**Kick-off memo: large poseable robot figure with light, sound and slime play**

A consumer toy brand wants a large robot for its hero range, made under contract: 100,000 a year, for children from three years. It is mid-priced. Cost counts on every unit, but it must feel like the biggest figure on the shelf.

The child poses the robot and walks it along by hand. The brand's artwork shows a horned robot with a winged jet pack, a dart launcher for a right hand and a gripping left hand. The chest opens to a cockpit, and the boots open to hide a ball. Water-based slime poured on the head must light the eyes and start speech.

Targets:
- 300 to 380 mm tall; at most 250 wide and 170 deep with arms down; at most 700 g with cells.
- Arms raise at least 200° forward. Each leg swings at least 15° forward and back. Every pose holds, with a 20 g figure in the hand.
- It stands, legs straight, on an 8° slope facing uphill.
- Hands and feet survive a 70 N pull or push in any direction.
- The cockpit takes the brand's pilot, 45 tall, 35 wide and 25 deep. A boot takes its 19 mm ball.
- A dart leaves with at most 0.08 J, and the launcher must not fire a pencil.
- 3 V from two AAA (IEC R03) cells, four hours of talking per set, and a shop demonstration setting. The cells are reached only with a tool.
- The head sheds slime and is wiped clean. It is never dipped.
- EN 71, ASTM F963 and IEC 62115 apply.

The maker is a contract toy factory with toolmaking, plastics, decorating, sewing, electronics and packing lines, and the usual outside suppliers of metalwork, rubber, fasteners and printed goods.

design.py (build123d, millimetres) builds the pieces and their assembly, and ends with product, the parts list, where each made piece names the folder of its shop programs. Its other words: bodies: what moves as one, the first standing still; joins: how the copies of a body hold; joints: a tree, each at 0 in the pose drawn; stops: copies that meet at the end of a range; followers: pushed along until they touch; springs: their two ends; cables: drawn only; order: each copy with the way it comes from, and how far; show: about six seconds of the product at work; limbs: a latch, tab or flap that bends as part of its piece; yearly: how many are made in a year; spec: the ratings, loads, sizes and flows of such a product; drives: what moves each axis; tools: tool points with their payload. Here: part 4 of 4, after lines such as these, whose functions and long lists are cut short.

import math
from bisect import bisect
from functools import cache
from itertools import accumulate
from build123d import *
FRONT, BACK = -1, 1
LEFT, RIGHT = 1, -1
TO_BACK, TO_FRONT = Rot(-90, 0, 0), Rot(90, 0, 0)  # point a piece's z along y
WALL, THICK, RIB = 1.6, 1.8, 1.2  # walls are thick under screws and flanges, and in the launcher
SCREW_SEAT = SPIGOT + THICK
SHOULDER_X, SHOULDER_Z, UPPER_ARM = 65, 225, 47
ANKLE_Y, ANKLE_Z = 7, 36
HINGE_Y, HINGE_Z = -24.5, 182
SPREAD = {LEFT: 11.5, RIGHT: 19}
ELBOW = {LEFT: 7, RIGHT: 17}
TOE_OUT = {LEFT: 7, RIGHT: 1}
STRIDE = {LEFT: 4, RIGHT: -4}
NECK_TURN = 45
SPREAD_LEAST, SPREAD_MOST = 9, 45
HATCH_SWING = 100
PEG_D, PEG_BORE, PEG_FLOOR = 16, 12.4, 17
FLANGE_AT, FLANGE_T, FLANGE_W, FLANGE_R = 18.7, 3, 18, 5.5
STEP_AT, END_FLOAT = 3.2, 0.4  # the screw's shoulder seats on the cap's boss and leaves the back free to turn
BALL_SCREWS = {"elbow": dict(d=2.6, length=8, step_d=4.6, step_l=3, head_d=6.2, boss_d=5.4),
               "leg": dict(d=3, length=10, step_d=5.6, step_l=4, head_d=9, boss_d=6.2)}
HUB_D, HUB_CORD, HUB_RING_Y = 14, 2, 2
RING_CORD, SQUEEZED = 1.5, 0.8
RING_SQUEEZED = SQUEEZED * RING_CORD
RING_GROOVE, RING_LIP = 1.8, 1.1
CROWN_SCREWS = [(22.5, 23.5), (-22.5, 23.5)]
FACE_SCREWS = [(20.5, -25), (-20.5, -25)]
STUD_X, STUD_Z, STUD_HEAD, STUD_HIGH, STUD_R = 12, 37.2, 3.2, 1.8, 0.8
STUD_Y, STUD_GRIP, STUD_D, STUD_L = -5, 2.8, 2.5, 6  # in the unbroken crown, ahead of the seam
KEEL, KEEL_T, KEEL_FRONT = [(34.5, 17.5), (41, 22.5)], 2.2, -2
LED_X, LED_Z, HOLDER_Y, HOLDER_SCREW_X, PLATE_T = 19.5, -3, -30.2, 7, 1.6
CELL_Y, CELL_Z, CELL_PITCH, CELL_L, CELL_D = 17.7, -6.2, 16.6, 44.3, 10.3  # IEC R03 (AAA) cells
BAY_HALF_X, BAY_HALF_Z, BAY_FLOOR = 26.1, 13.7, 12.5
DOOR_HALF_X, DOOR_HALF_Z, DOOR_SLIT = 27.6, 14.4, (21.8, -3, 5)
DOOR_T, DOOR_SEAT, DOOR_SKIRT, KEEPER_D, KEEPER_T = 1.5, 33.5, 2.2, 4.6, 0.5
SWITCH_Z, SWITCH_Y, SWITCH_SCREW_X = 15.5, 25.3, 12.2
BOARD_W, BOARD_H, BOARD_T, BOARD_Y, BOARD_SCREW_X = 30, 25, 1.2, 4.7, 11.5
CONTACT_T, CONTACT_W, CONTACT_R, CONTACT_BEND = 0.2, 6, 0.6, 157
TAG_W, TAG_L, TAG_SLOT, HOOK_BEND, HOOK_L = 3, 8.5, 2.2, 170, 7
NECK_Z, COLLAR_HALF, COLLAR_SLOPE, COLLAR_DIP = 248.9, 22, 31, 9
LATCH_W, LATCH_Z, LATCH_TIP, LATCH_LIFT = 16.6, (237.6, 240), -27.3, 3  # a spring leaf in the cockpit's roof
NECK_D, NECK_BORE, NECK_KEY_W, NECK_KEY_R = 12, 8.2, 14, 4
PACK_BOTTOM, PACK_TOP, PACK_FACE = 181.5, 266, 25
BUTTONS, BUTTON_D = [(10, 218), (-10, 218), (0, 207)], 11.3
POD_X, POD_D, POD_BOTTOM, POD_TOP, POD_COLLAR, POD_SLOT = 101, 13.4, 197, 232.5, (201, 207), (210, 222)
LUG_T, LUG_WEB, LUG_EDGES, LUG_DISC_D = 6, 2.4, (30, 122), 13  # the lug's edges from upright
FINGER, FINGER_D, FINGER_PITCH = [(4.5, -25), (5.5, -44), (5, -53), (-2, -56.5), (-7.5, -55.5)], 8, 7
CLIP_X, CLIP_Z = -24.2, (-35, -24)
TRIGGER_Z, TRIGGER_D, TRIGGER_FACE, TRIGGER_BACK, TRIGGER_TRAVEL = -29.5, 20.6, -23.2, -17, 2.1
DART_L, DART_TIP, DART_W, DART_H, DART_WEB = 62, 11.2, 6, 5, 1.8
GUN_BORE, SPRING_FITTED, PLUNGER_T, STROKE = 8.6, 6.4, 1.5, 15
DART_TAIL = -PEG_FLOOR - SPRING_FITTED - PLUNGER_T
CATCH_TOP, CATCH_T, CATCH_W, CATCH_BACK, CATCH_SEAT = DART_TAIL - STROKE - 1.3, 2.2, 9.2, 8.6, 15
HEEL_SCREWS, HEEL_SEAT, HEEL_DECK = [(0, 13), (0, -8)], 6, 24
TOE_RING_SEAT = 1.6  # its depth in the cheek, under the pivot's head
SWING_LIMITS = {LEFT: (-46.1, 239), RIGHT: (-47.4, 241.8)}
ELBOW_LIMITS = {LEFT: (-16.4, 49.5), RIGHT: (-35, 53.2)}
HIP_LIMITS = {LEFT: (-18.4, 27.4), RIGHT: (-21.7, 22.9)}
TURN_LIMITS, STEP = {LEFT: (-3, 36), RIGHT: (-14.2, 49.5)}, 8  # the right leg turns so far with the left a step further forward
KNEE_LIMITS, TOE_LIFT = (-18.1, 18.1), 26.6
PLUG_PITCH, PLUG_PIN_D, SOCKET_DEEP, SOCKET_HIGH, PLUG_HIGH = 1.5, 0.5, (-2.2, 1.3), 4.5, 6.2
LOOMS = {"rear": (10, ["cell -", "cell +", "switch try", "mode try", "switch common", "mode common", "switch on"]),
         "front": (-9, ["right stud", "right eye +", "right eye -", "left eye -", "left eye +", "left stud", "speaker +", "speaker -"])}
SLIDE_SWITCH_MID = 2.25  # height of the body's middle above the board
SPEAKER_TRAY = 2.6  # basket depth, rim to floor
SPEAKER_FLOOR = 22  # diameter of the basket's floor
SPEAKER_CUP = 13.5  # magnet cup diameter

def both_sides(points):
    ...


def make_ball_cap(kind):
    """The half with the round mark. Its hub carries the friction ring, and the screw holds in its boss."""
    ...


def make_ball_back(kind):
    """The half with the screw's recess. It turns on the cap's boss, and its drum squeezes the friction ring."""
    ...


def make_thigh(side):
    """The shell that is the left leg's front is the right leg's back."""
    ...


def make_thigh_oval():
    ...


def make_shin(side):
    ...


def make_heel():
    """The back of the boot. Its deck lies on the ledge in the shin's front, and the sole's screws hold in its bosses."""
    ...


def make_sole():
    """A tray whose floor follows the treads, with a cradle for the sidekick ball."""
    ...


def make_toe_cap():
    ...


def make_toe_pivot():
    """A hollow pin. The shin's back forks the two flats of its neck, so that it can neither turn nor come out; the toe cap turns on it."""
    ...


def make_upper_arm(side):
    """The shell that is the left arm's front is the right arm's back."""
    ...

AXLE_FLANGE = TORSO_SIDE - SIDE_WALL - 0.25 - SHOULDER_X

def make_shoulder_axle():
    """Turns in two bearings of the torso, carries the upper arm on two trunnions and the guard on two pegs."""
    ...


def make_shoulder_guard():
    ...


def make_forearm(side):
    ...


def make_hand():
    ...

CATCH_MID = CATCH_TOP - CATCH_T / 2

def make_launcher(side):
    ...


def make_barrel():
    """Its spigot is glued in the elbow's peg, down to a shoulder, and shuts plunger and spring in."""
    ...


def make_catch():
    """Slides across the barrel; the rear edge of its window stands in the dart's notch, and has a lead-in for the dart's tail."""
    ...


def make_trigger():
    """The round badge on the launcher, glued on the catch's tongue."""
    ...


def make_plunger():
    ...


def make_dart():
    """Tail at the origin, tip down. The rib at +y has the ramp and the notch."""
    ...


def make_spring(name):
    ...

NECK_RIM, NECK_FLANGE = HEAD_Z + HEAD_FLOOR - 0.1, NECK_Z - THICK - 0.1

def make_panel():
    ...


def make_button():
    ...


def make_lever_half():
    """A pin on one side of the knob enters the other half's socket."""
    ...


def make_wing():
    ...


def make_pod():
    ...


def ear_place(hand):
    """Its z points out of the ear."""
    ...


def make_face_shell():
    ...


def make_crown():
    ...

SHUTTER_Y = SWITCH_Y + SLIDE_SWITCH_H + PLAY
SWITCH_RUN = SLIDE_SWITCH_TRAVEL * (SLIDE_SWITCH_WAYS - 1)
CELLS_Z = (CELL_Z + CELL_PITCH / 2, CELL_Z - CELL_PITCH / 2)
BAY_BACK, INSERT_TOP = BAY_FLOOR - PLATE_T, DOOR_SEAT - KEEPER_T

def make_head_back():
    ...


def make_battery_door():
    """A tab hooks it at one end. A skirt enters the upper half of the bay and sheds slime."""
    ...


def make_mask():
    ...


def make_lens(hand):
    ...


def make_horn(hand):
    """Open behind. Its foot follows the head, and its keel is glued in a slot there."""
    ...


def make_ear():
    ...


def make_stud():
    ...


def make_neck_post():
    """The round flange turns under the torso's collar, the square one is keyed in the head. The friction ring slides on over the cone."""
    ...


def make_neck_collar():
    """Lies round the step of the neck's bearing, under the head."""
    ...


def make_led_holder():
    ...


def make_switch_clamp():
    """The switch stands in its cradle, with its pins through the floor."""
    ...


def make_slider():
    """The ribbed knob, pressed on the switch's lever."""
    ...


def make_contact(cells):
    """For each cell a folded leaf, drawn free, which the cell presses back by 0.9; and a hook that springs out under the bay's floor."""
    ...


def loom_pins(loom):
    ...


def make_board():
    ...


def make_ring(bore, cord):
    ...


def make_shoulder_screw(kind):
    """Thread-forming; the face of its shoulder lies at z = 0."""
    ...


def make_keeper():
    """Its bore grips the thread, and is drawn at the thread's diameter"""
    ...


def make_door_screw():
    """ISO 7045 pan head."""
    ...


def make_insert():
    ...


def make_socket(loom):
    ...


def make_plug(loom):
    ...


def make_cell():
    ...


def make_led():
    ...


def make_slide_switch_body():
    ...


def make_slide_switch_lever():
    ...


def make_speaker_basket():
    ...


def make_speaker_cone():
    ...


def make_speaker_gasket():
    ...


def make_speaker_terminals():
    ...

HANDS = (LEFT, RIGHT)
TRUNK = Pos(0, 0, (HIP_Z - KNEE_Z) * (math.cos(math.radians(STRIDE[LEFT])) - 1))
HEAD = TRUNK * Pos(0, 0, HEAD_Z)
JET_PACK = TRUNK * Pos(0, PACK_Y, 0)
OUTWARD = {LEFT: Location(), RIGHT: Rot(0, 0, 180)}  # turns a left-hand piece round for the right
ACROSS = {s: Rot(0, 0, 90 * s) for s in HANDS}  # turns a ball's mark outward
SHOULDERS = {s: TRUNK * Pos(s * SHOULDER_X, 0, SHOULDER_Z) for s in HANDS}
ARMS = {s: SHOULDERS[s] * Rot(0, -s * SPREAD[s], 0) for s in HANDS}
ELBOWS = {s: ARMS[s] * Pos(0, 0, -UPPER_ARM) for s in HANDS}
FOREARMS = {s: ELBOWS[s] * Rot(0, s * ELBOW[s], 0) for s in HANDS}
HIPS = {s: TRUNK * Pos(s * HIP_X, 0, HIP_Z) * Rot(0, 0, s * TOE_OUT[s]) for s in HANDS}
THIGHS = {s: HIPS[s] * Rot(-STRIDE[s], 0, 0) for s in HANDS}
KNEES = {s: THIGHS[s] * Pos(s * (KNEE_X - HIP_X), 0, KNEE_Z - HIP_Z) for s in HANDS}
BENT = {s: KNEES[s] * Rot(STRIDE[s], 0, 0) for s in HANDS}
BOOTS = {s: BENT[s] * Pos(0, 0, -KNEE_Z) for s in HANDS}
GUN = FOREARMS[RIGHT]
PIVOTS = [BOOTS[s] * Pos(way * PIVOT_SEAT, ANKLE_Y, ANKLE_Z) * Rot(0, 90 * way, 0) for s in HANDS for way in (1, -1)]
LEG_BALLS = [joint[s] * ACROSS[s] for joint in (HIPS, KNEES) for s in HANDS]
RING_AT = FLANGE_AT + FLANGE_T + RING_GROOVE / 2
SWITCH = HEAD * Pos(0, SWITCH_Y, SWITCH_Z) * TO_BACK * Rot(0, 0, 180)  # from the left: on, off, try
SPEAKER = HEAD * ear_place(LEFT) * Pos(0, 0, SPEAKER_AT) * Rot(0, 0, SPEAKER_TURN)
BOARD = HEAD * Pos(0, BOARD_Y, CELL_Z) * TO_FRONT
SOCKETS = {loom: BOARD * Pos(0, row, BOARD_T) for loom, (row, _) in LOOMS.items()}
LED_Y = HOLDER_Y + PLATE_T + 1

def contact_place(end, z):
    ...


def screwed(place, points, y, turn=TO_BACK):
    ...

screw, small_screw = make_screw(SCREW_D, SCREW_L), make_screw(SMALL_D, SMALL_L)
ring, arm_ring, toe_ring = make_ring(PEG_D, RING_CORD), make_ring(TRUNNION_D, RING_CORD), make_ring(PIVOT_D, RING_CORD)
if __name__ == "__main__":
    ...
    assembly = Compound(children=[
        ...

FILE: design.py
        JET_PACK * make_panel(),  # Panel-1
        *[place * make_button() for place in screwed(JET_PACK, BUTTONS, PACK_FACE - 1)],  # Button
        *[JET_PACK * OUTWARD[s] * make_lever_half() for s in HANDS],  # Lever half
        *[JET_PACK * OUTWARD[s] * make_wing() for s in HANDS],  # Wing
        *[JET_PACK * OUTWARD[s] * Pos(POD_X, 0, 0) * make_pod() for s in HANDS],  # Pod
        HEAD * make_face_shell(),  # Face-1
        HEAD * make_crown(),  # Crown-1
        HEAD * make_head_back(),  # Head back-1
        *[place * screw for place in screwed(HEAD, CROWN_SCREWS + FACE_SCREWS, SCREW_SEAT)],  # Head screw
        HEAD * make_mask(),  # Mask-1
        HEAD * make_lens(LEFT),  # Left lens-1
        HEAD * make_lens(RIGHT),  # Right lens-1
        HEAD * make_horn(LEFT),  # Left horn-1
        HEAD * make_horn(RIGHT),  # Right horn-1
        *[HEAD * ear_place(s) * make_ear() for s in HANDS],  # Ear cap
        *[HEAD * Pos(s * STUD_X, STUD_Y, STUD_Z) * make_stud() for s in HANDS],  # Sensor stud
        TRUNK * make_neck_post(),  # Neck post-1
        TRUNK * Pos(0, 0, NECK_RIM - 1) * make_ring(NECK_D, RING_CORD),  # Neck ring-1
        TRUNK * Pos(0, 0, NECK_Z) * make_neck_collar(),  # Neck collar-1
        HEAD * Pos(0, HOLDER_Y, LED_Z) * TO_BACK * make_led_holder(),  # LED holder-1
        *[place * make_led() for place in screwed(HEAD, both_sides([(LED_X, LED_Z)]), LED_Y, TO_FRONT)],  # LED
        *[place * small_screw for place in screwed(HEAD, both_sides([(HOLDER_SCREW_X, LED_Z)]), HOLDER_Y + PLATE_T)],  # Holder screw
        SPEAKER * make_speaker_basket(),  # Speaker basket-1
        SPEAKER * make_speaker_cone(),  # Speaker cone-1
        SPEAKER * make_speaker_gasket(),  # Speaker gasket-1
        SPEAKER * make_speaker_terminals(),  # Speaker terminals-1
        BOARD * make_board(),  # Board-1
        *[place * small_screw for place in screwed(HEAD, both_sides([(BOARD_SCREW_X, CELL_Z)]), BOARD_Y - BOARD_T, TO_FRONT)],  # Board screw
        SOCKETS["rear"] * make_socket("rear"),  # Rear socket-1
        SOCKETS["rear"] * make_plug("rear"),  # Rear plug-1
        SOCKETS["front"] * make_socket("front"),  # Front socket-1
        SOCKETS["front"] * make_plug("front"),  # Front plug-1
        SWITCH * make_slide_switch_body(),  # Switch body-1
        SWITCH * make_slide_switch_lever(),  # Switch lever-1
        SWITCH * Pos(-SWITCH_RUN / 2, 0, SHUTTER_Y - SWITCH_Y) * make_slider(),  # Switch slider-1
        SWITCH * Pos(0, 0, -PLATE_T) * make_switch_clamp(),  # Switch clamp-1
        *[place * small_screw for place in screwed(HEAD, both_sides([(SWITCH_SCREW_X, SWITCH_Z)]), SWITCH_Y - PLATE_T, TO_FRONT)],  # Switch screw
        *[contact_place(RIGHT, z) * make_contact(1) for z in CELLS_Z],  # Contact
        contact_place(LEFT, CELL_Z) * make_contact(2),  # Bridge contact-1
        *[HEAD * Pos(s * CELL_L / 2, CELL_Y, z) * Rot(0, -90 * s, 0) * make_cell() for s, z in zip(HANDS, CELLS_Z)],  # Cell
        HEAD * make_battery_door(),  # Battery door-1
        HEAD * Pos(0, DOOR_SEAT, CELL_Z) * TO_FRONT * make_keeper(),  # Door washer-1
        HEAD * Pos(0, DOOR_SEAT + PLATE_T, CELL_Z) * TO_BACK * make_door_screw(),  # Door screw-1
        HEAD * Pos(0, INSERT_TOP, CELL_Z) * TO_BACK * make_insert(),  # Door insert-1
        *[SHOULDERS[s] * OUTWARD[s] * make_shoulder_axle() for s in HANDS],  # Shoulder axle
        *[SHOULDERS[s] * OUTWARD[s] * make_shoulder_guard() for s in HANDS],  # Shoulder guard
        *[TRUNK * Pos(s * (SHOULDER_X + AXLE_FLANGE - FLANGE_T - RING_GROOVE / 2), 0, SHOULDER_Z) * Rot(0, 90, 0) * ring for s in HANDS],  # Shoulder ring
        *[SHOULDERS[s] * Pos(0, side * (LUG_T + RING_SQUEEZED) / 2, 0) * TO_BACK * arm_ring for s in HANDS for side in (FRONT, BACK)],  # Spread ring
        *[ARMS[s] * OUTWARD[s] * make_upper_arm(FRONT) for s in HANDS],  # Arm pin shell
        *[ARMS[s] * OUTWARD[s] * make_upper_arm(BACK) for s in HANDS],  # Arm socket shell
        *[ELBOWS[s] * make_ball_cap("elbow") for s in HANDS],  # Elbow cap
        *[FOREARMS[s] * make_ball_back("elbow") for s in HANDS],  # Elbow back
        *[ELBOWS[s] * Pos(0, 0, RING_AT) * ring for s in HANDS],  # Arm ring
        FOREARMS[LEFT] * make_forearm(FRONT),  # Forearm front-1
        FOREARMS[LEFT] * make_forearm(BACK),  # Forearm back-1
        FOREARMS[LEFT] * make_hand(),  # Hand-1
        GUN * make_launcher(FRONT),  # Launcher front-1
        GUN * make_launcher(BACK),  # Launcher back-1
        GUN * make_barrel(),  # Barrel-1
        GUN * make_catch(),  # Catch-1
        GUN * make_trigger(),  # Trigger-1
        GUN * Pos(0, CATCH_BACK, CATCH_MID) * TO_BACK * make_spring("trigger"),  # Trigger spring-1
        GUN * Pos(0, 0, DART_TAIL) * make_plunger(),  # Plunger-1
        GUN * Pos(0, 0, DART_TAIL + PLUNGER_T) * make_spring("launch"),  # Launch spring-1
        GUN * Pos(0, 0, DART_TAIL) * make_dart(),  # Dart-1
        GUN * Pos(CLIP_X, 0, -DART_L) * Rot(0, 0, -90) * Rot(180, 0, 0) * make_dart(),  # Dart-2
        *[HIPS[s] * ACROSS[s] * make_ball_cap("leg") for s in HANDS],  # Hip cap
        *[THIGHS[s] * ACROSS[s] * make_ball_back("leg") for s in HANDS],  # Hip back
        *[HIPS[s] * Pos(0, 0, RING_AT) * ring for s in HANDS],  # Hip ring
        *[THIGHS[s] * OUTWARD[s] * make_thigh(FRONT) for s in HANDS],  # Thigh pin shell
        *[THIGHS[s] * OUTWARD[s] * make_thigh(BACK) for s in HANDS],  # Thigh socket shell
        *[THIGHS[s] * OUTWARD[s] * make_thigh_oval() for s in HANDS],  # Thigh oval
        *[KNEES[s] * ACROSS[s] * make_ball_cap("leg") for s in HANDS],  # Knee cap
        *[BENT[s] * ACROSS[s] * make_ball_back("leg") for s in HANDS],  # Knee back
        *[place * Pos(0, HUB_RING_Y, 0) * TO_BACK * make_ring(HUB_D, HUB_CORD) for place in (*ELBOWS.values(), *LEG_BALLS)],  # Joint ring
        *[place * Pos(0, STEP_AT, 0) * TO_BACK * make_shoulder_screw("leg") for place in LEG_BALLS],  # Joint screw
        *[ELBOWS[s] * Pos(0, STEP_AT, 0) * TO_BACK * make_shoulder_screw("elbow") for s in HANDS],  # Elbow screw
        *[BOOTS[s] * make_shin(FRONT) for s in HANDS],  # Shin front
        *[BOOTS[s] * make_shin(BACK) for s in HANDS],  # Shin back
        *[BOOTS[s] * make_heel() for s in HANDS],  # Heel
        *[BOOTS[s] * make_sole() for s in HANDS],  # Sole
        *[BOOTS[s] * Pos(x, y, HEEL_SEAT - THICK) * Rot(180, 0, 0) * screw for s in HANDS for x, y in HEEL_SCREWS],  # Sole screw
        *[BOOTS[s] * make_toe_cap() for s in HANDS],  # Toe cap
        *[place * make_toe_pivot() for place in PIVOTS],  # Toe pivot
        *[place * Pos(0, 0, RING_CORD / 2 - TOE_RING_SEAT) * toe_ring for place in PIVOTS],  # Toe ring
    ])


# ---------------------------------------------------------------- the product
def at(place, *point):
    return [round(v, 3) for v in (place * Pos(*(point or (0, 0, 0)))).position]


def way(place, *direction):
    return [round(v, 5) for v in (place * Pos(*direction)).position - place.position]


def copies(name, *numbers):
    return [f"{name}-{k}" for k in numbers]


def each(number, *names):
    return [f"{name}-{number}" for name in names]


def put(names, place=None, direction=None, travel=30):
    step = {"put": [names] if isinstance(names, str) else names}
    return step if place is None else {**step, "from": way(place, *direction), "travel": travel}


def rolled_on(name):
    return {"put": [name], "in_place": "opened"}


def glued(*chain):
    return [[a, b, "glue"] for a, b in zip(chain, chain[1:])]


def hinge(name, on, moves, place, axis, limits=None, **more):
    return {"name": name, "type": "hinge", "on": on, "moves": moves, "at": at(place), "axis": way(place, *axis),
            **({"range": list(limits)} if limits else {}), **more}


def slide(name, on, moves, place, axis, limits, **more):
    return {**hinge(name, on, moves, place, axis, limits, **more), "type": "slide"}


def less(limits, pose):
    return [round(limit - pose, 2) for limit in limits]


def moulded(colour, *names, material="ABS", **more):
    return {name: {"folder": name.lower().replace(" ", "_"), "material": material, "finish": colour, **more} for name in names}


def bought(what, *names, **more):
    return {name: {"bought": what, **more} for name in names}


def shoulder_screw(name, grams, d, length, step_d, step_l, head_d, **_):
    return bought(f"thread-forming shoulder screw {d} x {length}, shoulder {step_d} x {step_l}, head {head_d}, cross recess", name, material="steel",
                  finish="zinc steel", grams=grams, threads=[{"male": True, "d": d, "pitch": -1, "from": [0, 0, 0], "to": [0, 0, -length]}])


def lead(colour, name, *route):
    """A 28 AWG lead from its place in a plug, through points and directions in the head."""
    point = next(loom_pins(loom)[name] for loom in LOOMS if name in LOOMS[loom][1])
    x, y, z = in_head(BOARD, *point, BOARD_T + PLUG_HIGH)
    start = [((x, y, z), FRONTWARD)]
    if name in LOOMS["front"][1]:  # a loop that lets the head lie open, then down through the fork on the LED holder
        k = LOOMS["front"][1].index(name)
        fork = (k // 2 - 1.5, HOLDER_Y + PLATE_T + 1.5 + 1.2 * (k % 2))
        start += [((x, -12, z + 8), UP), ((x, -12, 14), UP), ((0.7 * x, -19, 21), FRONTWARD), ((*fork, 10), DOWN), ((*fork, LED_Z - 3), DOWN)]
    return {"d": 0.9, "finish": f"{colour} plastic", "through": [["head", at(HEAD, *point), list(direction)] for point, direction in (*start, *route)]}


def in_head(place, *point):
    return at(HEAD.inverse() * place, *point)


RED, YELLOW, GREY, WHITE, SILVER = "#d81e16 plastic", "#f0cc1e plastic", "#7c8590 plastic", "#eeeaf4 plastic", "#a4a6ae plastic"
FRONTWARD, BACKWARD, UP, DOWN = (0, -1, 0), (0, 1, 0), (0, 0, 1), (0, 0, -1)
SPEAKER_NAME, SWITCH_NAME = "small loudspeaker 28 x 5, 8 ohm, 0.5 W", "slide switch DP3T, 3 positions, 0.5 A, 10.6 x 6.6, 2 mm travel, lever 4"
SPEAKER_PARTS = each(1, "Speaker basket", "Speaker cone", "Speaker gasket", "Speaker terminals")
NAMES = {LEFT: "left", RIGHT: "right"}

pieces = {
    **moulded(RED, "Torso front", "Torso back", "Hatch", "Cockpit liner", "Pelvis front", "Pelvis back", "Button", "Lever half", "Wing", "Mask", "Ear cap",
              "Arm pin shell", "Arm socket shell", "Shoulder axle", "Forearm front", "Forearm back", "Launcher front", "Launcher back", "Catch", "Trigger",
              "Thigh pin shell", "Thigh socket shell", "Shin front", "Shin back"),
    **moulded(YELLOW, "Pod", "Shoulder guard", "Thigh oval", "Sole"),
    **moulded(GREY, "Waist", "Jet pack front", "Jet pack back", "Crown", "Head back", "Battery door", "Neck post", "Neck collar", "LED holder",
              "Switch clamp", "Switch slider", "Barrel", "Heel"),
    **moulded(SILVER, "Toe cap", "Toe pivot"),
    **moulded(WHITE, "Face", "Panel"),
    **moulded(GREY, "Elbow cap", folder="ball_cap"), **moulded(WHITE, "Hip cap", "Knee cap", folder="leg_ball_cap"),
    **moulded(GREY, "Elbow back", folder="ball_back"), **moulded(WHITE, "Hip back", "Knee back", folder="leg_ball_back"),
    **moulded(YELLOW, "Left horn", "Right horn", material="PVC"),  # a plasticised grade, whose tips give
    **moulded("#0a5f96 tinted plastic", "Left lens", "Right lens", material="PC"),
    **moulded("#56080e tinted plastic", "Window", material="PC"),
    **moulded(GREY, "Hand", material="TPE"),
    **moulded(YELLOW, "Dart", material="PP"),
    **moulded(WHITE, "Plunger", material="acetal (POM)"),
    "Screen": {"folder": "screen", "material": "PET", "finish": "#1c2a26 plastic"},
    "Sensor stud": {"folder": "sensor_stud", "material": "brass C260", "finish": "nickel"},
    "Contact": {"folder": "contact", "material": "phosphor bronze", "finish": "nickel", "flexible": True},
    "Bridge contact": {"folder": "bridge_contact", "material": "phosphor bronze", "finish": "nickel", "flexible": True},
    "Launch spring": {"folder": "launch_spring", "material": "spring steel", "finish": "nickel"},
    "Trigger spring": {"folder": "trigger_spring", "material": "spring steel", "finish": "nickel"},
    "Board": {"folder": "board", "material": "FR4", "finish": "green"},
    **bought("TAPPING 2.6x8", "Torso screw", "Pack screw", "Head screw", "Sole screw"),
    **shoulder_screw("Joint screw", 1.9, **BALL_SCREWS["leg"]), **shoulder_screw("Elbow screw", 1.1, **BALL_SCREWS["elbow"]),
    **bought("screw retaining washer for M2.5, 4.6 x 0.5", "Door washer", material="nylon", finish="white plastic", grams=0.01),
    **bought("ISO7045 M2.5x6", "Door screw"), **bought("INSERT M2.5x5", "Door insert"),
    **bought("TAPPING 2.2x6.5", "Holder screw", "Board screw", "Switch screw"),
    **bought("ORING 12x1.5", "Neck ring"), **bought("ORING 16x1.5", "Shoulder ring", "Arm ring", "Hip ring"),
    **bought("ORING 14x2", "Joint ring"), **bought("ORING 8x1.5", "Spread ring"), **bought("ORING 6x1.5", "Toe ring"),
    **bought("hinge pin 3 x 32, knurled in the middle", "Hinge pin", material="steel", finish="zinc steel", grams=1.8),
    **bought("JST ZH header B7B-ZR, 7 ways, 1 A", "Rear socket", material="nylon with tinned brass pins", finish="white plastic", grams=0.2),
    **bought("JST ZH header B8B-ZR, 8 ways, 1 A", "Front socket", material="nylon with tinned brass pins", finish="white plastic", grams=0.2),
    **bought("JST ZH plug ZHR-7 with crimped contacts, 1 A", "Rear plug", material="nylon", finish="white plastic", grams=0.2),
    **bought("JST ZH plug ZHR-8 with crimped contacts, 1 A", "Front plug", material="nylon", finish="white plastic", grams=0.2),
    **bought("CELL AAA", "Cell"), **bought("LED 3", "LED", finish="green clear plastic"),
    **bought(SWITCH_NAME, "Switch body", material="zinc steel", finish="zinc steel", grams=0.7),
    **bought(SWITCH_NAME, "Switch lever", material="pom", finish="black plastic", grams=0.04),
    **bought(SPEAKER_NAME, "Speaker basket", material="zinc steel", finish="zinc steel", grams=5.2),
    **bought(SPEAKER_NAME, "Speaker cone", material="paper or polyester film", finish="black", grams=0.16, flexible=True),
    **bought(SPEAKER_NAME, "Speaker gasket", material="grey board", finish="grey", grams=0.08),
    **bought(SPEAKER_NAME, "Speaker terminals", material="epoxy board with solder pads", finish="green", grams=0.03),
}

# What no body names is fixed to the torso. So are the jet pack's buttons and lever: they are ornaments, as its wings and nozzles are
bodies = {
    "torso": ["Torso front-1"],
    "head": [*each(1, "Face", "Crown", "Head back", "Mask", "Left lens", "Right lens", "Left horn", "Right horn", "Neck post", "Neck ring",
                   "LED holder", "Board", "Rear socket", "Rear plug", "Front socket", "Front plug", "Switch body", "Switch clamp",
                   "Bridge contact", "Battery door", "Door washer", "Door screw", "Door insert"), *SPEAKER_PARTS, *copies("Head screw", 1, 2, 3, 4),
             *(name for k in (1, 2) for name in each(k, "Ear cap", "Sensor stud", "LED", "Holder screw", "Board screw", "Switch screw", "Contact", "Cell"))],
    "switch lever": ["Switch lever-1", "Switch slider-1"], "hatch": ["Hatch-1", "Window-1"], "catch": ["Catch-1", "Trigger-1"], "plunger": ["Plunger-1"],
    "dart": ["Dart-1"], "spare dart": ["Dart-2"],
}
# Between mouldings "glue" is a solvent weld, and at studs, lenses and speaker a sealing cement
# Shells that close round running fits (pelvis, upper arms) see no solvent: their "weld" is ultrasonic
joins = [
    *glued("Screen-1", "Cockpit liner-1"),  # the screen is a label, held by its own acrylic pressure-sensitive adhesive
    *glued("Cockpit liner-1", "Torso back-1"), *glued("Window-1", "Hatch-1"), ["Hinge pin-1", "Waist-1", "press"],
    ["Pelvis front-1", "Pelvis back-1", "weld"], *glued("Torso front-1", "Waist-1", "Pelvis front-1"), *glued("Pelvis back-1", "Waist-1"),
    *glued("Jet pack front-1", "Jet pack back-1", "Panel-1"), *glued("Lever half-1", "Lever half-2"),
    *glued("Face-1", "Crown-1", "Mask-1"), *glued("Face-1", "Mask-1"), *glued("Face-1", "Left lens-1", "Mask-1", "Right lens-1", "Face-1"),
    *glued("Left horn-1", "Head back-1", "Right horn-1"), *glued("Speaker gasket-1", "Face-1"),
    ["Switch slider-1", "Switch lever-1", "press"], ["Door insert-1", "Head back-1", "press"],
    *(join for loom in ("Rear", "Front") for join in ([f"{loom} socket-1", "Board-1", "solder"], [f"{loom} plug-1", f"{loom} socket-1", "press"])),
    *glued("Sensor stud-1", "Crown-1", "Sensor stud-2"),
    *glued("LED-1", "LED holder-1", "LED-2"),  # each LED stands on its flange, bedded in two-part epoxy
    *([name, "Head back-1", "snap"] for name in ("Contact-1", "Contact-2", "Bridge contact-1")),  # barbs that go in once and stay
    *glued("Forearm front-1", "Forearm back-1"), *glued("Launcher front-1", "Launcher back-1", "Barrel-1", "Elbow back-2"),
    *glued("Catch-1", "Trigger-1"),
]

# The head is turned aside to bring the battery door's screw out from behind the jet pack
joints = [
    hinge("neck", "torso", "head", HEAD, UP, (-NECK_TURN, NECK_TURN), holds_by=["Neck ring-1", "Torso front-1"]),
    slide("switch", "head", "switch lever", SWITCH * Pos(0, 0, SLIDE_SWITCH_MID), (1, 0, 0), (0, SWITCH_RUN)),
    hinge("hatch", "torso", "hatch", TRUNK * Pos(0, HINGE_Y, HINGE_Z), (1, 0, 0), (0, HATCH_SWING), holds_by=["Hatch-1", "latch"]),
]
stops = [{"joint": "neck", "at": -NECK_TURN, "between": ["Neck post-1", "Torso front-1"]},
         {"joint": "neck", "at": NECK_TURN, "between": ["Neck post-1", "Torso back-1"]},
         {"joint": "hatch", "at": HATCH_SWING, "between": ["Hatch-1", "Waist-1"]},
         {"joint": "trigger", "at": TRIGGER_TRAVEL, "between": ["Trigger-1", "Launcher front-1"]},
         {"joint": "plunger", "at": STROKE, "between": ["Plunger-1", "Barrel-1"]}]


def ball_group(name, k, hub_ring, screw_name, place, peg_ring=None):
    steps = [put(f"{name} cap-{k}"), *(put(part, place, BACKWARD, 25) for part in (f"Joint ring-{hub_ring}", f"{name} back-{k}", screw_name))]
    return {"group": f"{name.lower()} {k}", "steps": steps + ([put(peg_ring, place, UP, 10)] if peg_ring else [])}


order = []
for k, s in enumerate(HANDS, 1):
    hand, pair = NAMES[s], (2 * k - 1, 2 * k)
    bodies[f"{hand} shoulder"] = each(k, "Shoulder axle", "Shoulder guard", "Shoulder ring") + copies("Spread ring", *pair)
    bodies[f"{hand} upper arm"] = each(k, "Arm pin shell", "Arm socket shell")
    bodies[f"{hand} elbow"] = each(k, "Elbow cap", "Arm ring", "Joint ring", "Elbow screw")
    forearm = ("Forearm front", "Forearm back", "Hand") if s == LEFT else ("Launcher front", "Launcher back", "Barrel", "Trigger spring", "Launch spring")
    bodies[f"{hand} forearm"] = each(k, "Elbow back") + each(1, *forearm)
    bodies[f"{hand} hip"] = each(k, "Hip cap", "Hip ring", "Joint screw") + each(k + 2, "Joint ring")
    bodies[f"{hand} thigh"] = each(k, "Hip back", "Thigh pin shell", "Thigh socket shell", "Thigh oval", "Knee cap")
    bodies[f"{hand} thigh"] += [f"Joint ring-{k + 4}", f"Joint screw-{k + 2}"]
    bodies[f"{hand} shin"] = each(k, "Knee back", "Shin front", "Shin back", "Heel", "Sole")
    bodies[f"{hand} shin"] += [name for n in pair for name in each(n, "Sole screw", "Toe pivot", "Toe ring")]
    bodies[f"{hand} toe cap"] = [f"Toe cap-{k}"]
    joins += [*glued(*each(k, "Shoulder guard", "Shoulder axle")), [*each(k, "Arm pin shell", "Arm socket shell"), "weld"],
              *glued(*each(k, "Thigh oval", "Thigh pin shell", "Thigh socket shell")),
              *glued(*each(k, "Heel", "Shin front", "Shin back", "Heel")), *glued(*each(k, "Pod", "Wing"))]
    for peg, shells in ((f"Elbow back-{k}", each(1, *forearm[:2])), (f"Knee back-{k}", each(k, "Shin front", "Shin back")),
                        *((name, each(k, "Thigh pin shell", "Thigh socket shell")) for name in each(k, "Hip back", "Knee cap"))):
        joins += glued(shells[0], peg, shells[1])
    joints += [
        hinge(f"{hand} swing", "torso", f"{hand} shoulder", SHOULDERS[s], (-1, 0, 0), SWING_LIMITS[s],
              holds_by=[f"Shoulder ring-{k}", "Torso front-1"]),
        hinge(f"{hand} spread", f"{hand} shoulder", f"{hand} upper arm", SHOULDERS[s], (0, -s, 0), less((SPREAD_LEAST, SPREAD_MOST), SPREAD[s]),
              holds_by=[f"Spread ring-{3 * k - 2}", f"Arm pin shell-{k}"]),
        hinge(f"{hand} arm turn", f"{hand} upper arm", f"{hand} elbow", ELBOWS[s], (0, 0, -s), holds_by=each(k, "Arm ring", "Arm pin shell")),
        hinge(f"{hand} elbow", f"{hand} elbow", f"{hand} forearm", ELBOWS[s], (0, s, 0), less(ELBOW_LIMITS[s], ELBOW[s]),
              after={f"{hand} spread": SPREAD_MOST - SPREAD[s]}, holds_by=each(k, "Joint ring", "Elbow back")),
        hinge(f"{hand} leg turn", "torso", f"{hand} hip", HIPS[s], (0, 0, s), less(TURN_LIMITS[s], TOE_OUT[s]),
              holds_by=[f"Hip ring-{k}", "Pelvis front-1"], lifted=True, **({"after": {"left hip": STEP}} if s == RIGHT else {})),
        hinge(f"{hand} hip", f"{hand} hip", f"{hand} thigh", HIPS[s], (-1, 0, 0), less(HIP_LIMITS[s], STRIDE[s]),
              holds_by=[f"Joint ring-{k + 2}", f"Hip back-{k}"], lifted=True),
        hinge(f"{hand} knee", f"{hand} thigh", f"{hand} shin", KNEES[s], (-1, 0, 0), less(KNEE_LIMITS, -STRIDE[s]),
              holds_by=[f"Joint ring-{k + 4}", f"Knee back-{k}"], lifted=True),
        hinge(f"{hand} toe cap", f"{hand} shin", f"{hand} toe cap", BOOTS[s] * Pos(0, ANKLE_Y, ANKLE_Z), (-1, 0, 0), (0, TOE_LIFT),
              holds_by=[f"Toe ring-{pair[0]}", f"Toe cap-{k}"]),
    ]
    stops += [{"joint": f"{hand} swing", "at": limit, "between": [name, f"Wing-{k}"]}
              for limit, name in zip(SWING_LIMITS[s], (f"{forearm[1]}-1", f"Elbow cap-{k}"))]
    arm_front, (thigh_front, thigh_back) = each(k, "Arm pin shell", "Arm socket shell")[::s][0], each(k, "Thigh pin shell", "Thigh socket shell")[::s]
    for joint, limits, pairs in (
            ("elbow", less(ELBOW_LIMITS[s], ELBOW[s]), [[f"{forearm[0]}-1", arm_front]] * 2),
            ("hip", less(HIP_LIMITS[s], STRIDE[s]), [[thigh_back, "Pelvis back-1"], [thigh_front, "Pelvis front-1"]]),
            ("knee", less(KNEE_LIMITS, -STRIDE[s]), [[f"Shin back-{k}", thigh_back], [f"Shin front-{k}", thigh_front]]),
            ("toe cap", (0, TOE_LIFT), [each(k, "Toe cap", "Sole"), each(k, "Toe cap", "Shin front")])):
        stops += [{"joint": f"{hand} {joint}", "at": limit, "between": pair_met} for limit, pair_met in zip(limits, pairs)]
    stops += [{"joint": f"{hand} spread", "at": limit, "between": each(k, "Shoulder axle", "Arm pin shell")}
              for limit in less((SPREAD_LEAST, SPREAD_MOST), SPREAD[s])]
    thigh, arm, boot = THIGHS[s] * OUTWARD[s], ARMS[s] * OUTWARD[s], BOOTS[s]
    order += [
        ball_group("Hip", k, k + 2, f"Joint screw-{k}", HIPS[s] * ACROSS[s], f"Hip ring-{k}"),
        ball_group("Knee", k, k + 4, f"Joint screw-{k + 2}", KNEES[s] * ACROSS[s]),
        ball_group("Elbow", k, k, f"Elbow screw-{k}", ELBOWS[s], f"Arm ring-{k}"),
        *({"group": f"pivot {n}", "steps": [put(f"Toe pivot-{n}"), put(f"Toe ring-{n}", PIVOTS[n - 1], DOWN, 15)]} for n in pair),
        {"group": f"{hand} leg", "steps": [
            put(f"Thigh pin shell-{k}"), *(put(name, thigh, BACKWARD, 45)
                                           for name in (f"@hip {k}", f"@knee {k}", f"Thigh oval-{k}", f"Thigh socket shell-{k}")),
            put(f"Shin front-{k}", boot, FRONTWARD), put(f"Heel-{k}", boot, BACKWARD, 50), put(f"Sole-{k}", boot, DOWN),
            put(copies("Sole screw", *pair), boot, DOWN, 15), put(f"Toe cap-{k}", boot, FRONTWARD, 80),
            *(put(f"@pivot {n}", PIVOTS[n - 1], UP, 15) for n in pair), put(f"Shin back-{k}", boot, BACKWARD, 40)]},
        *([{"group": "left forearm", "steps": [put("Forearm front-1"),
                                               *(put(name, FOREARMS[s], BACKWARD, 40) for name in ("@elbow 1", "Hand-1",
                                                   "Forearm back-1"))]}] if s == LEFT else [
            {"group": "gun", "steps": [put("Barrel-1"), *(put(name, GUN, UP) for name in ("Plunger-1", "Launch spring-1", "@elbow 2"))]},
            {"group": "right forearm", "steps": [put("Launcher back-1"), *(put(name, GUN, FRONTWARD, 45) for name in (
                "Trigger spring-1", "@gun", "Catch-1", "Launcher front-1", "Trigger-1"))]}]),
        {"group": f"axle {k}", "steps": [put(f"Shoulder axle-{k}"), put(f"Shoulder ring-{k}", TRUNK, (-s, 0, 0), 15),
                                         put(f"Spread ring-{pair[0]}", TRUNK, FRONTWARD, 12), put(f"Spread ring-{pair[1]}", TRUNK, BACKWARD, 12)]},
        {"group": f"{hand} arm", "steps": [put(f"Arm pin shell-{k}"),
                                           *(put(name, arm, BACKWARD, 50) for name in (f"@axle {k}", f"@{hand} forearm", f"Arm socket shell-{k}")),
                                           put(f"Shoulder guard-{k}", TRUNK, UP, 45)]},
        {"group": f"wing {k}", "steps": [put(f"Wing-{k}"), put(f"Pod-{k}", TRUNK, (s, 0, 0), 15)]},
    ]

joints += [
    slide("trigger", "right forearm", "catch", GUN * Pos(0, 0, CATCH_MID), BACKWARD, (0, TRIGGER_TRAVEL)),
    slide("dart", "right forearm", "dart", GUN * Pos(0, 0, CATCH_MID), DOWN, (0, 40), after={"trigger": TRIGGER_TRAVEL}, comes_out=True,
          holds_by=["Catch-1", "Dart-1"]),
    slide("spare dart", "right forearm", "spare dart", GUN * Pos(CLIP_X, 0, sum(CLIP_Z) / 2), UP, (0, 45), comes_out=True,
          holds_by=["Dart-2", "Launcher front-1"]),
    slide("plunger", "right forearm", "plunger", GUN * Pos(0, 0, DART_TAIL), DOWN, (0, STROKE)),
]
order += [
    {"group": "mask", "steps": [put("Mask-1"), put(["Left lens-1", "Right lens-1"], TRUNK, BACKWARD)]},
    {"group": "eyes", "steps": [put("LED holder-1"), put(copies("LED", 1, 2), TRUNK, BACKWARD, 12)]},
    {"group": "neck", "steps": [put("Neck post-1"), rolled_on("Neck ring-1")]},
    {"group": "switch", "steps": [put("Switch clamp-1"), put(["Switch body-1", "Switch lever-1"], TRUNK, BACKWARD, 12),
                                  put("Switch slider-1", TRUNK, BACKWARD, 10)]},
    {"group": "board", "steps": [put("Board-1"), put(["Rear socket-1", "Front socket-1"], TRUNK, FRONTWARD, 10)]},
    {"group": "head back", "steps": [
        put("Head back-1"), put("Door insert-1", TRUNK, BACKWARD, 15), put(["Contact-1", "Contact-2", "Bridge contact-1"], TRUNK, BACKWARD),
        *(put(names, TRUNK, FRONTWARD, 40) for names in ("@switch", copies("Switch screw", 1, 2), "@board", copies("Board screw", 1, 2),
                                                        ["Rear plug-1", "Front plug-1"]))]},
    {"group": "head front", "steps": [
        put("Face-1"), put("Crown-1", TRUNK, UP), put(copies("Sensor stud", 1, 2), TRUNK, UP, 12), put("@mask", TRUNK, FRONTWARD),
        *(put(names, TRUNK, BACKWARD, 45) for names in ("@eyes", copies("Holder screw", 1, 2), copies("Ear cap", 1, 2), SPEAKER_PARTS))]},
    {"group": "cockpit", "steps": [put("Torso back-1"), put("Cockpit liner-1", TRUNK, FRONTWARD)]},
    {"group": "hatch", "steps": [put("Hatch-1"), put("Window-1", TRUNK, FRONTWARD, 10)]},
    {"group": "lever", "steps": [put("Lever half-1"), put("Lever half-2", TRUNK, BACKWARD, 10)]},
    {"group": "jet pack", "steps": [put("Jet pack front-1"),
                                    *(put(names, TRUNK, BACKWARD) for names in ("@wing 1", "@wing 2", "@lever", "Jet pack back-1",
                                        copies("Button", 1, 2, 3), "Panel-1"))]},
    put("Pelvis front-1"), *(put(name, TRUNK, BACKWARD, 100) for name in ("@left leg", "@right leg", "Waist-1", "Pelvis back-1")),
    {"put": ["Torso front-1"], "path": [[0, -9.2, 0], [0, 0, 20]]},
    *(put(name, TRUNK, BACKWARD, 70) for name in ("@neck", "@left arm", "@right arm", "@cockpit", copies("Torso screw", 1, 2, 3, 4))),
    put("Neck collar-1", TRUNK, UP, 15), put("@head front", TRUNK, FRONTWARD, 45), put("@head back", TRUNK, BACKWARD, 45),
    put(copies("Head screw", 1, 2, 3, 4), TRUNK, BACKWARD, 40),
    *(put(f"{NAMES[s].title()} horn-1", TRUNK, (s * (KEEL[1][0] - KEEL[0][0]), 0, KEEL[1][1] - KEEL[0][1]), 15) for s in HANDS),
    put(copies("Cell", 1, 2), TRUNK, BACKWARD), put("Door washer-1", TRUNK, BACKWARD),
    {"put": ["Battery door-1"], "turn": {"at": at(HEAD, -DOOR_HALF_X, 29, CELL_Z), "axis": list(UP), "angle": 4}, "path": [[2.2, 1.7, 0], [0, 30, 0]]},
    put("Door screw-1", TRUNK, BACKWARD, 15),
    put("@jet pack", TRUNK, BACKWARD), put(copies("Pack screw", 1, 2), TRUNK, FRONTWARD, 70), put("Screen-1", TRUNK, FRONTWARD, 60),
    put("@hatch", TRUNK, FRONTWARD), put("Hinge pin-1", TRUNK, (1, 0, 0), 60), put("Dart-2", GUN, UP, 45),
    {**put("Dart-1", GUN, DOWN, 45), "aside": {name: way(GUN, 0, TRIGGER_TRAVEL, 0) for name in ("Catch-1", "Trigger-1")}},
]

# One rail: 3 V from two AAA cells in series, about 160 mA while it speaks and 350 mA in peaks. It runs from the contacts through a resettable fuse,
# past a diode that trips the fuse if the cells are reversed, and through one pole of the slide switch, which is the only stop. That pole feeds the
# rail directly in "on" and in "try"; the other pole only tells the chip which it is. The voice chip lights each eye through its resistor, drives the
# speaker through a transistor, and pulses the studs, which a second transistor reads. No lead leaves the head. The rear plug carries cells and
# switch, and the front plug all that lies in the head's front half, so the halves part without a soldering iron.
SWITCH_LEADS = {"switch on": (-3, 1.25), "switch common": (-1, 1.25), "switch try": (3, 1.25), "mode common": (-1, -1.25), "mode try": (3, -1.25)}
cables = [
    *(lead(colour, f"cell {pole}", ((-15, -out, z / 2), (-1, 0, z / 20)), ((0.8 - BAY_HALF_X, 0, z), BACKWARD),
           ((0.8 - BAY_HALF_X, BAY_FLOOR - TAG_L - CONTACT_R - CONTACT_T, z), BACKWARD))
      for colour, pole, z, out in (("red", "+", CELLS_Z[0], 9), ("black", "-", CELLS_Z[1], 8))),
    *(lead("orange", name, ((-x, -8, 9.5), UP), ((-x, 0, SWITCH_Z + y), BACKWARD), (in_head(SWITCH, x, y, -3.2), BACKWARD))
      for name, (x, y) in SWITCH_LEADS.items()),
    *(lead(colour, f"{NAMES[s]} eye {pole}", ((s * 8, -21, -15), (s, 0.6, 0)), ((s * (LED_X + off), -16, -9), UP),
           ((s * (LED_X + off), LED_Y + 4, LED_Z), FRONTWARD)) for s in HANDS for colour, pole, off in (("yellow", "+", 1.27), ("green", "-", -1.27))),
    *(lead("white", f"{NAMES[s]} stud", ((s * 7, -20, -17), (s, 0.8, 0)), ((s * 14, -12, -5), UP), ((s * STUD_X, STUD_Y, 24), UP),
           ((s * STUD_X, STUD_Y, STUD_Z - STUD_L), UP)) for s in HANDS),
    *(lead("blue", f"speaker {pole}", ((9, -19, -18), (1, 0.7, 0)),
           (in_head(SPEAKER, -off, -(SPEAKER_FLOOR + SPEAKER_CUP) / 4, -SPEAKER_TRAY - 1.3), way(SPEAKER, *UP)))
      for pole, off in (("+", 1.35), ("-", -1.35))),
]

product = {
    "name": "Ultimate Red Titan play robot",
    "yearly": 100000,
    "drives": [],  # every axis is posed by hand; friction rings hold the limbs, and a leaf latches the hatch
    "pieces": pieces, "bodies": bodies, "joins": joins, "joints": joints, "stops": stops, "order": order, "cables": cables,
    "tools": [{"on": "Hand-1", "at": at(FOREARMS[LEFT], FINGER[3][0], 0, FINGER[3][1]), "payload_kg": 0.02}],
    "limbs": [{"name": "latch", "of": "Cockpit liner-1", "box": [[-LATCH_W, LATCH_TIP - 1, LATCH_Z[0] - 1], [LATCH_W, 0, LATCH_Z[1] + 1]],
               "at": [0, 0, sum(LATCH_Z) / 2], "axis": [-1, 0, 0], "range": [0, LATCH_LIFT]}],
    "followers": [{"joint": "plunger", "between": ["Plunger-1", "Dart-1"], "toward": 1},
                  {"joint": "latch", "between": ["Cockpit liner-1", "Hatch-1"], "toward": -1}],
    "springs": [{"copy": "Launch spring-1", "from": ["right forearm", at(GUN, 0, 0, -PEG_FLOOR)], "to": ["plunger", at(GUN, 0, 0, DART_TAIL + PLUNGER_T)]},
                {"copy": "Trigger spring-1", "from": ["right forearm", at(GUN, 0, CATCH_SEAT, CATCH_MID)],
                 "to": ["catch", at(GUN, 0, CATCH_BACK, CATCH_MID)]}],
    "show": [
        {"move": {"switch": 4, "neck": 25}, "seconds": 0.6}, {"light": True, "seconds": 0.4},
        {"move": {"neck": -20, "right swing": 90, "left swing": 30, "left spread": 25, "left arm turn": 70, "left elbow": 30, "right arm turn": 15,
                  "right spread": 8, "right elbow": 8}, "seconds": 1.4},
        {"move": {"trigger": TRIGGER_TRAVEL}, "seconds": 0.3}, {"move": {"dart": 40}, "seconds": 0.3},
        {"move": {"hatch": HATCH_SWING, "left toe cap": 25, "right toe cap": 25, "neck": 0}, "seconds": 1.4},
        {"move": {"left hip": 7, "left knee": -7, "right hip": -7, "right knee": 7, "left leg turn": 5, "right leg turn": 20}, "seconds": 1.4},
    ],
    "spec": {"size": [None, None, 337], "grams": 525, "volts": 3},
}
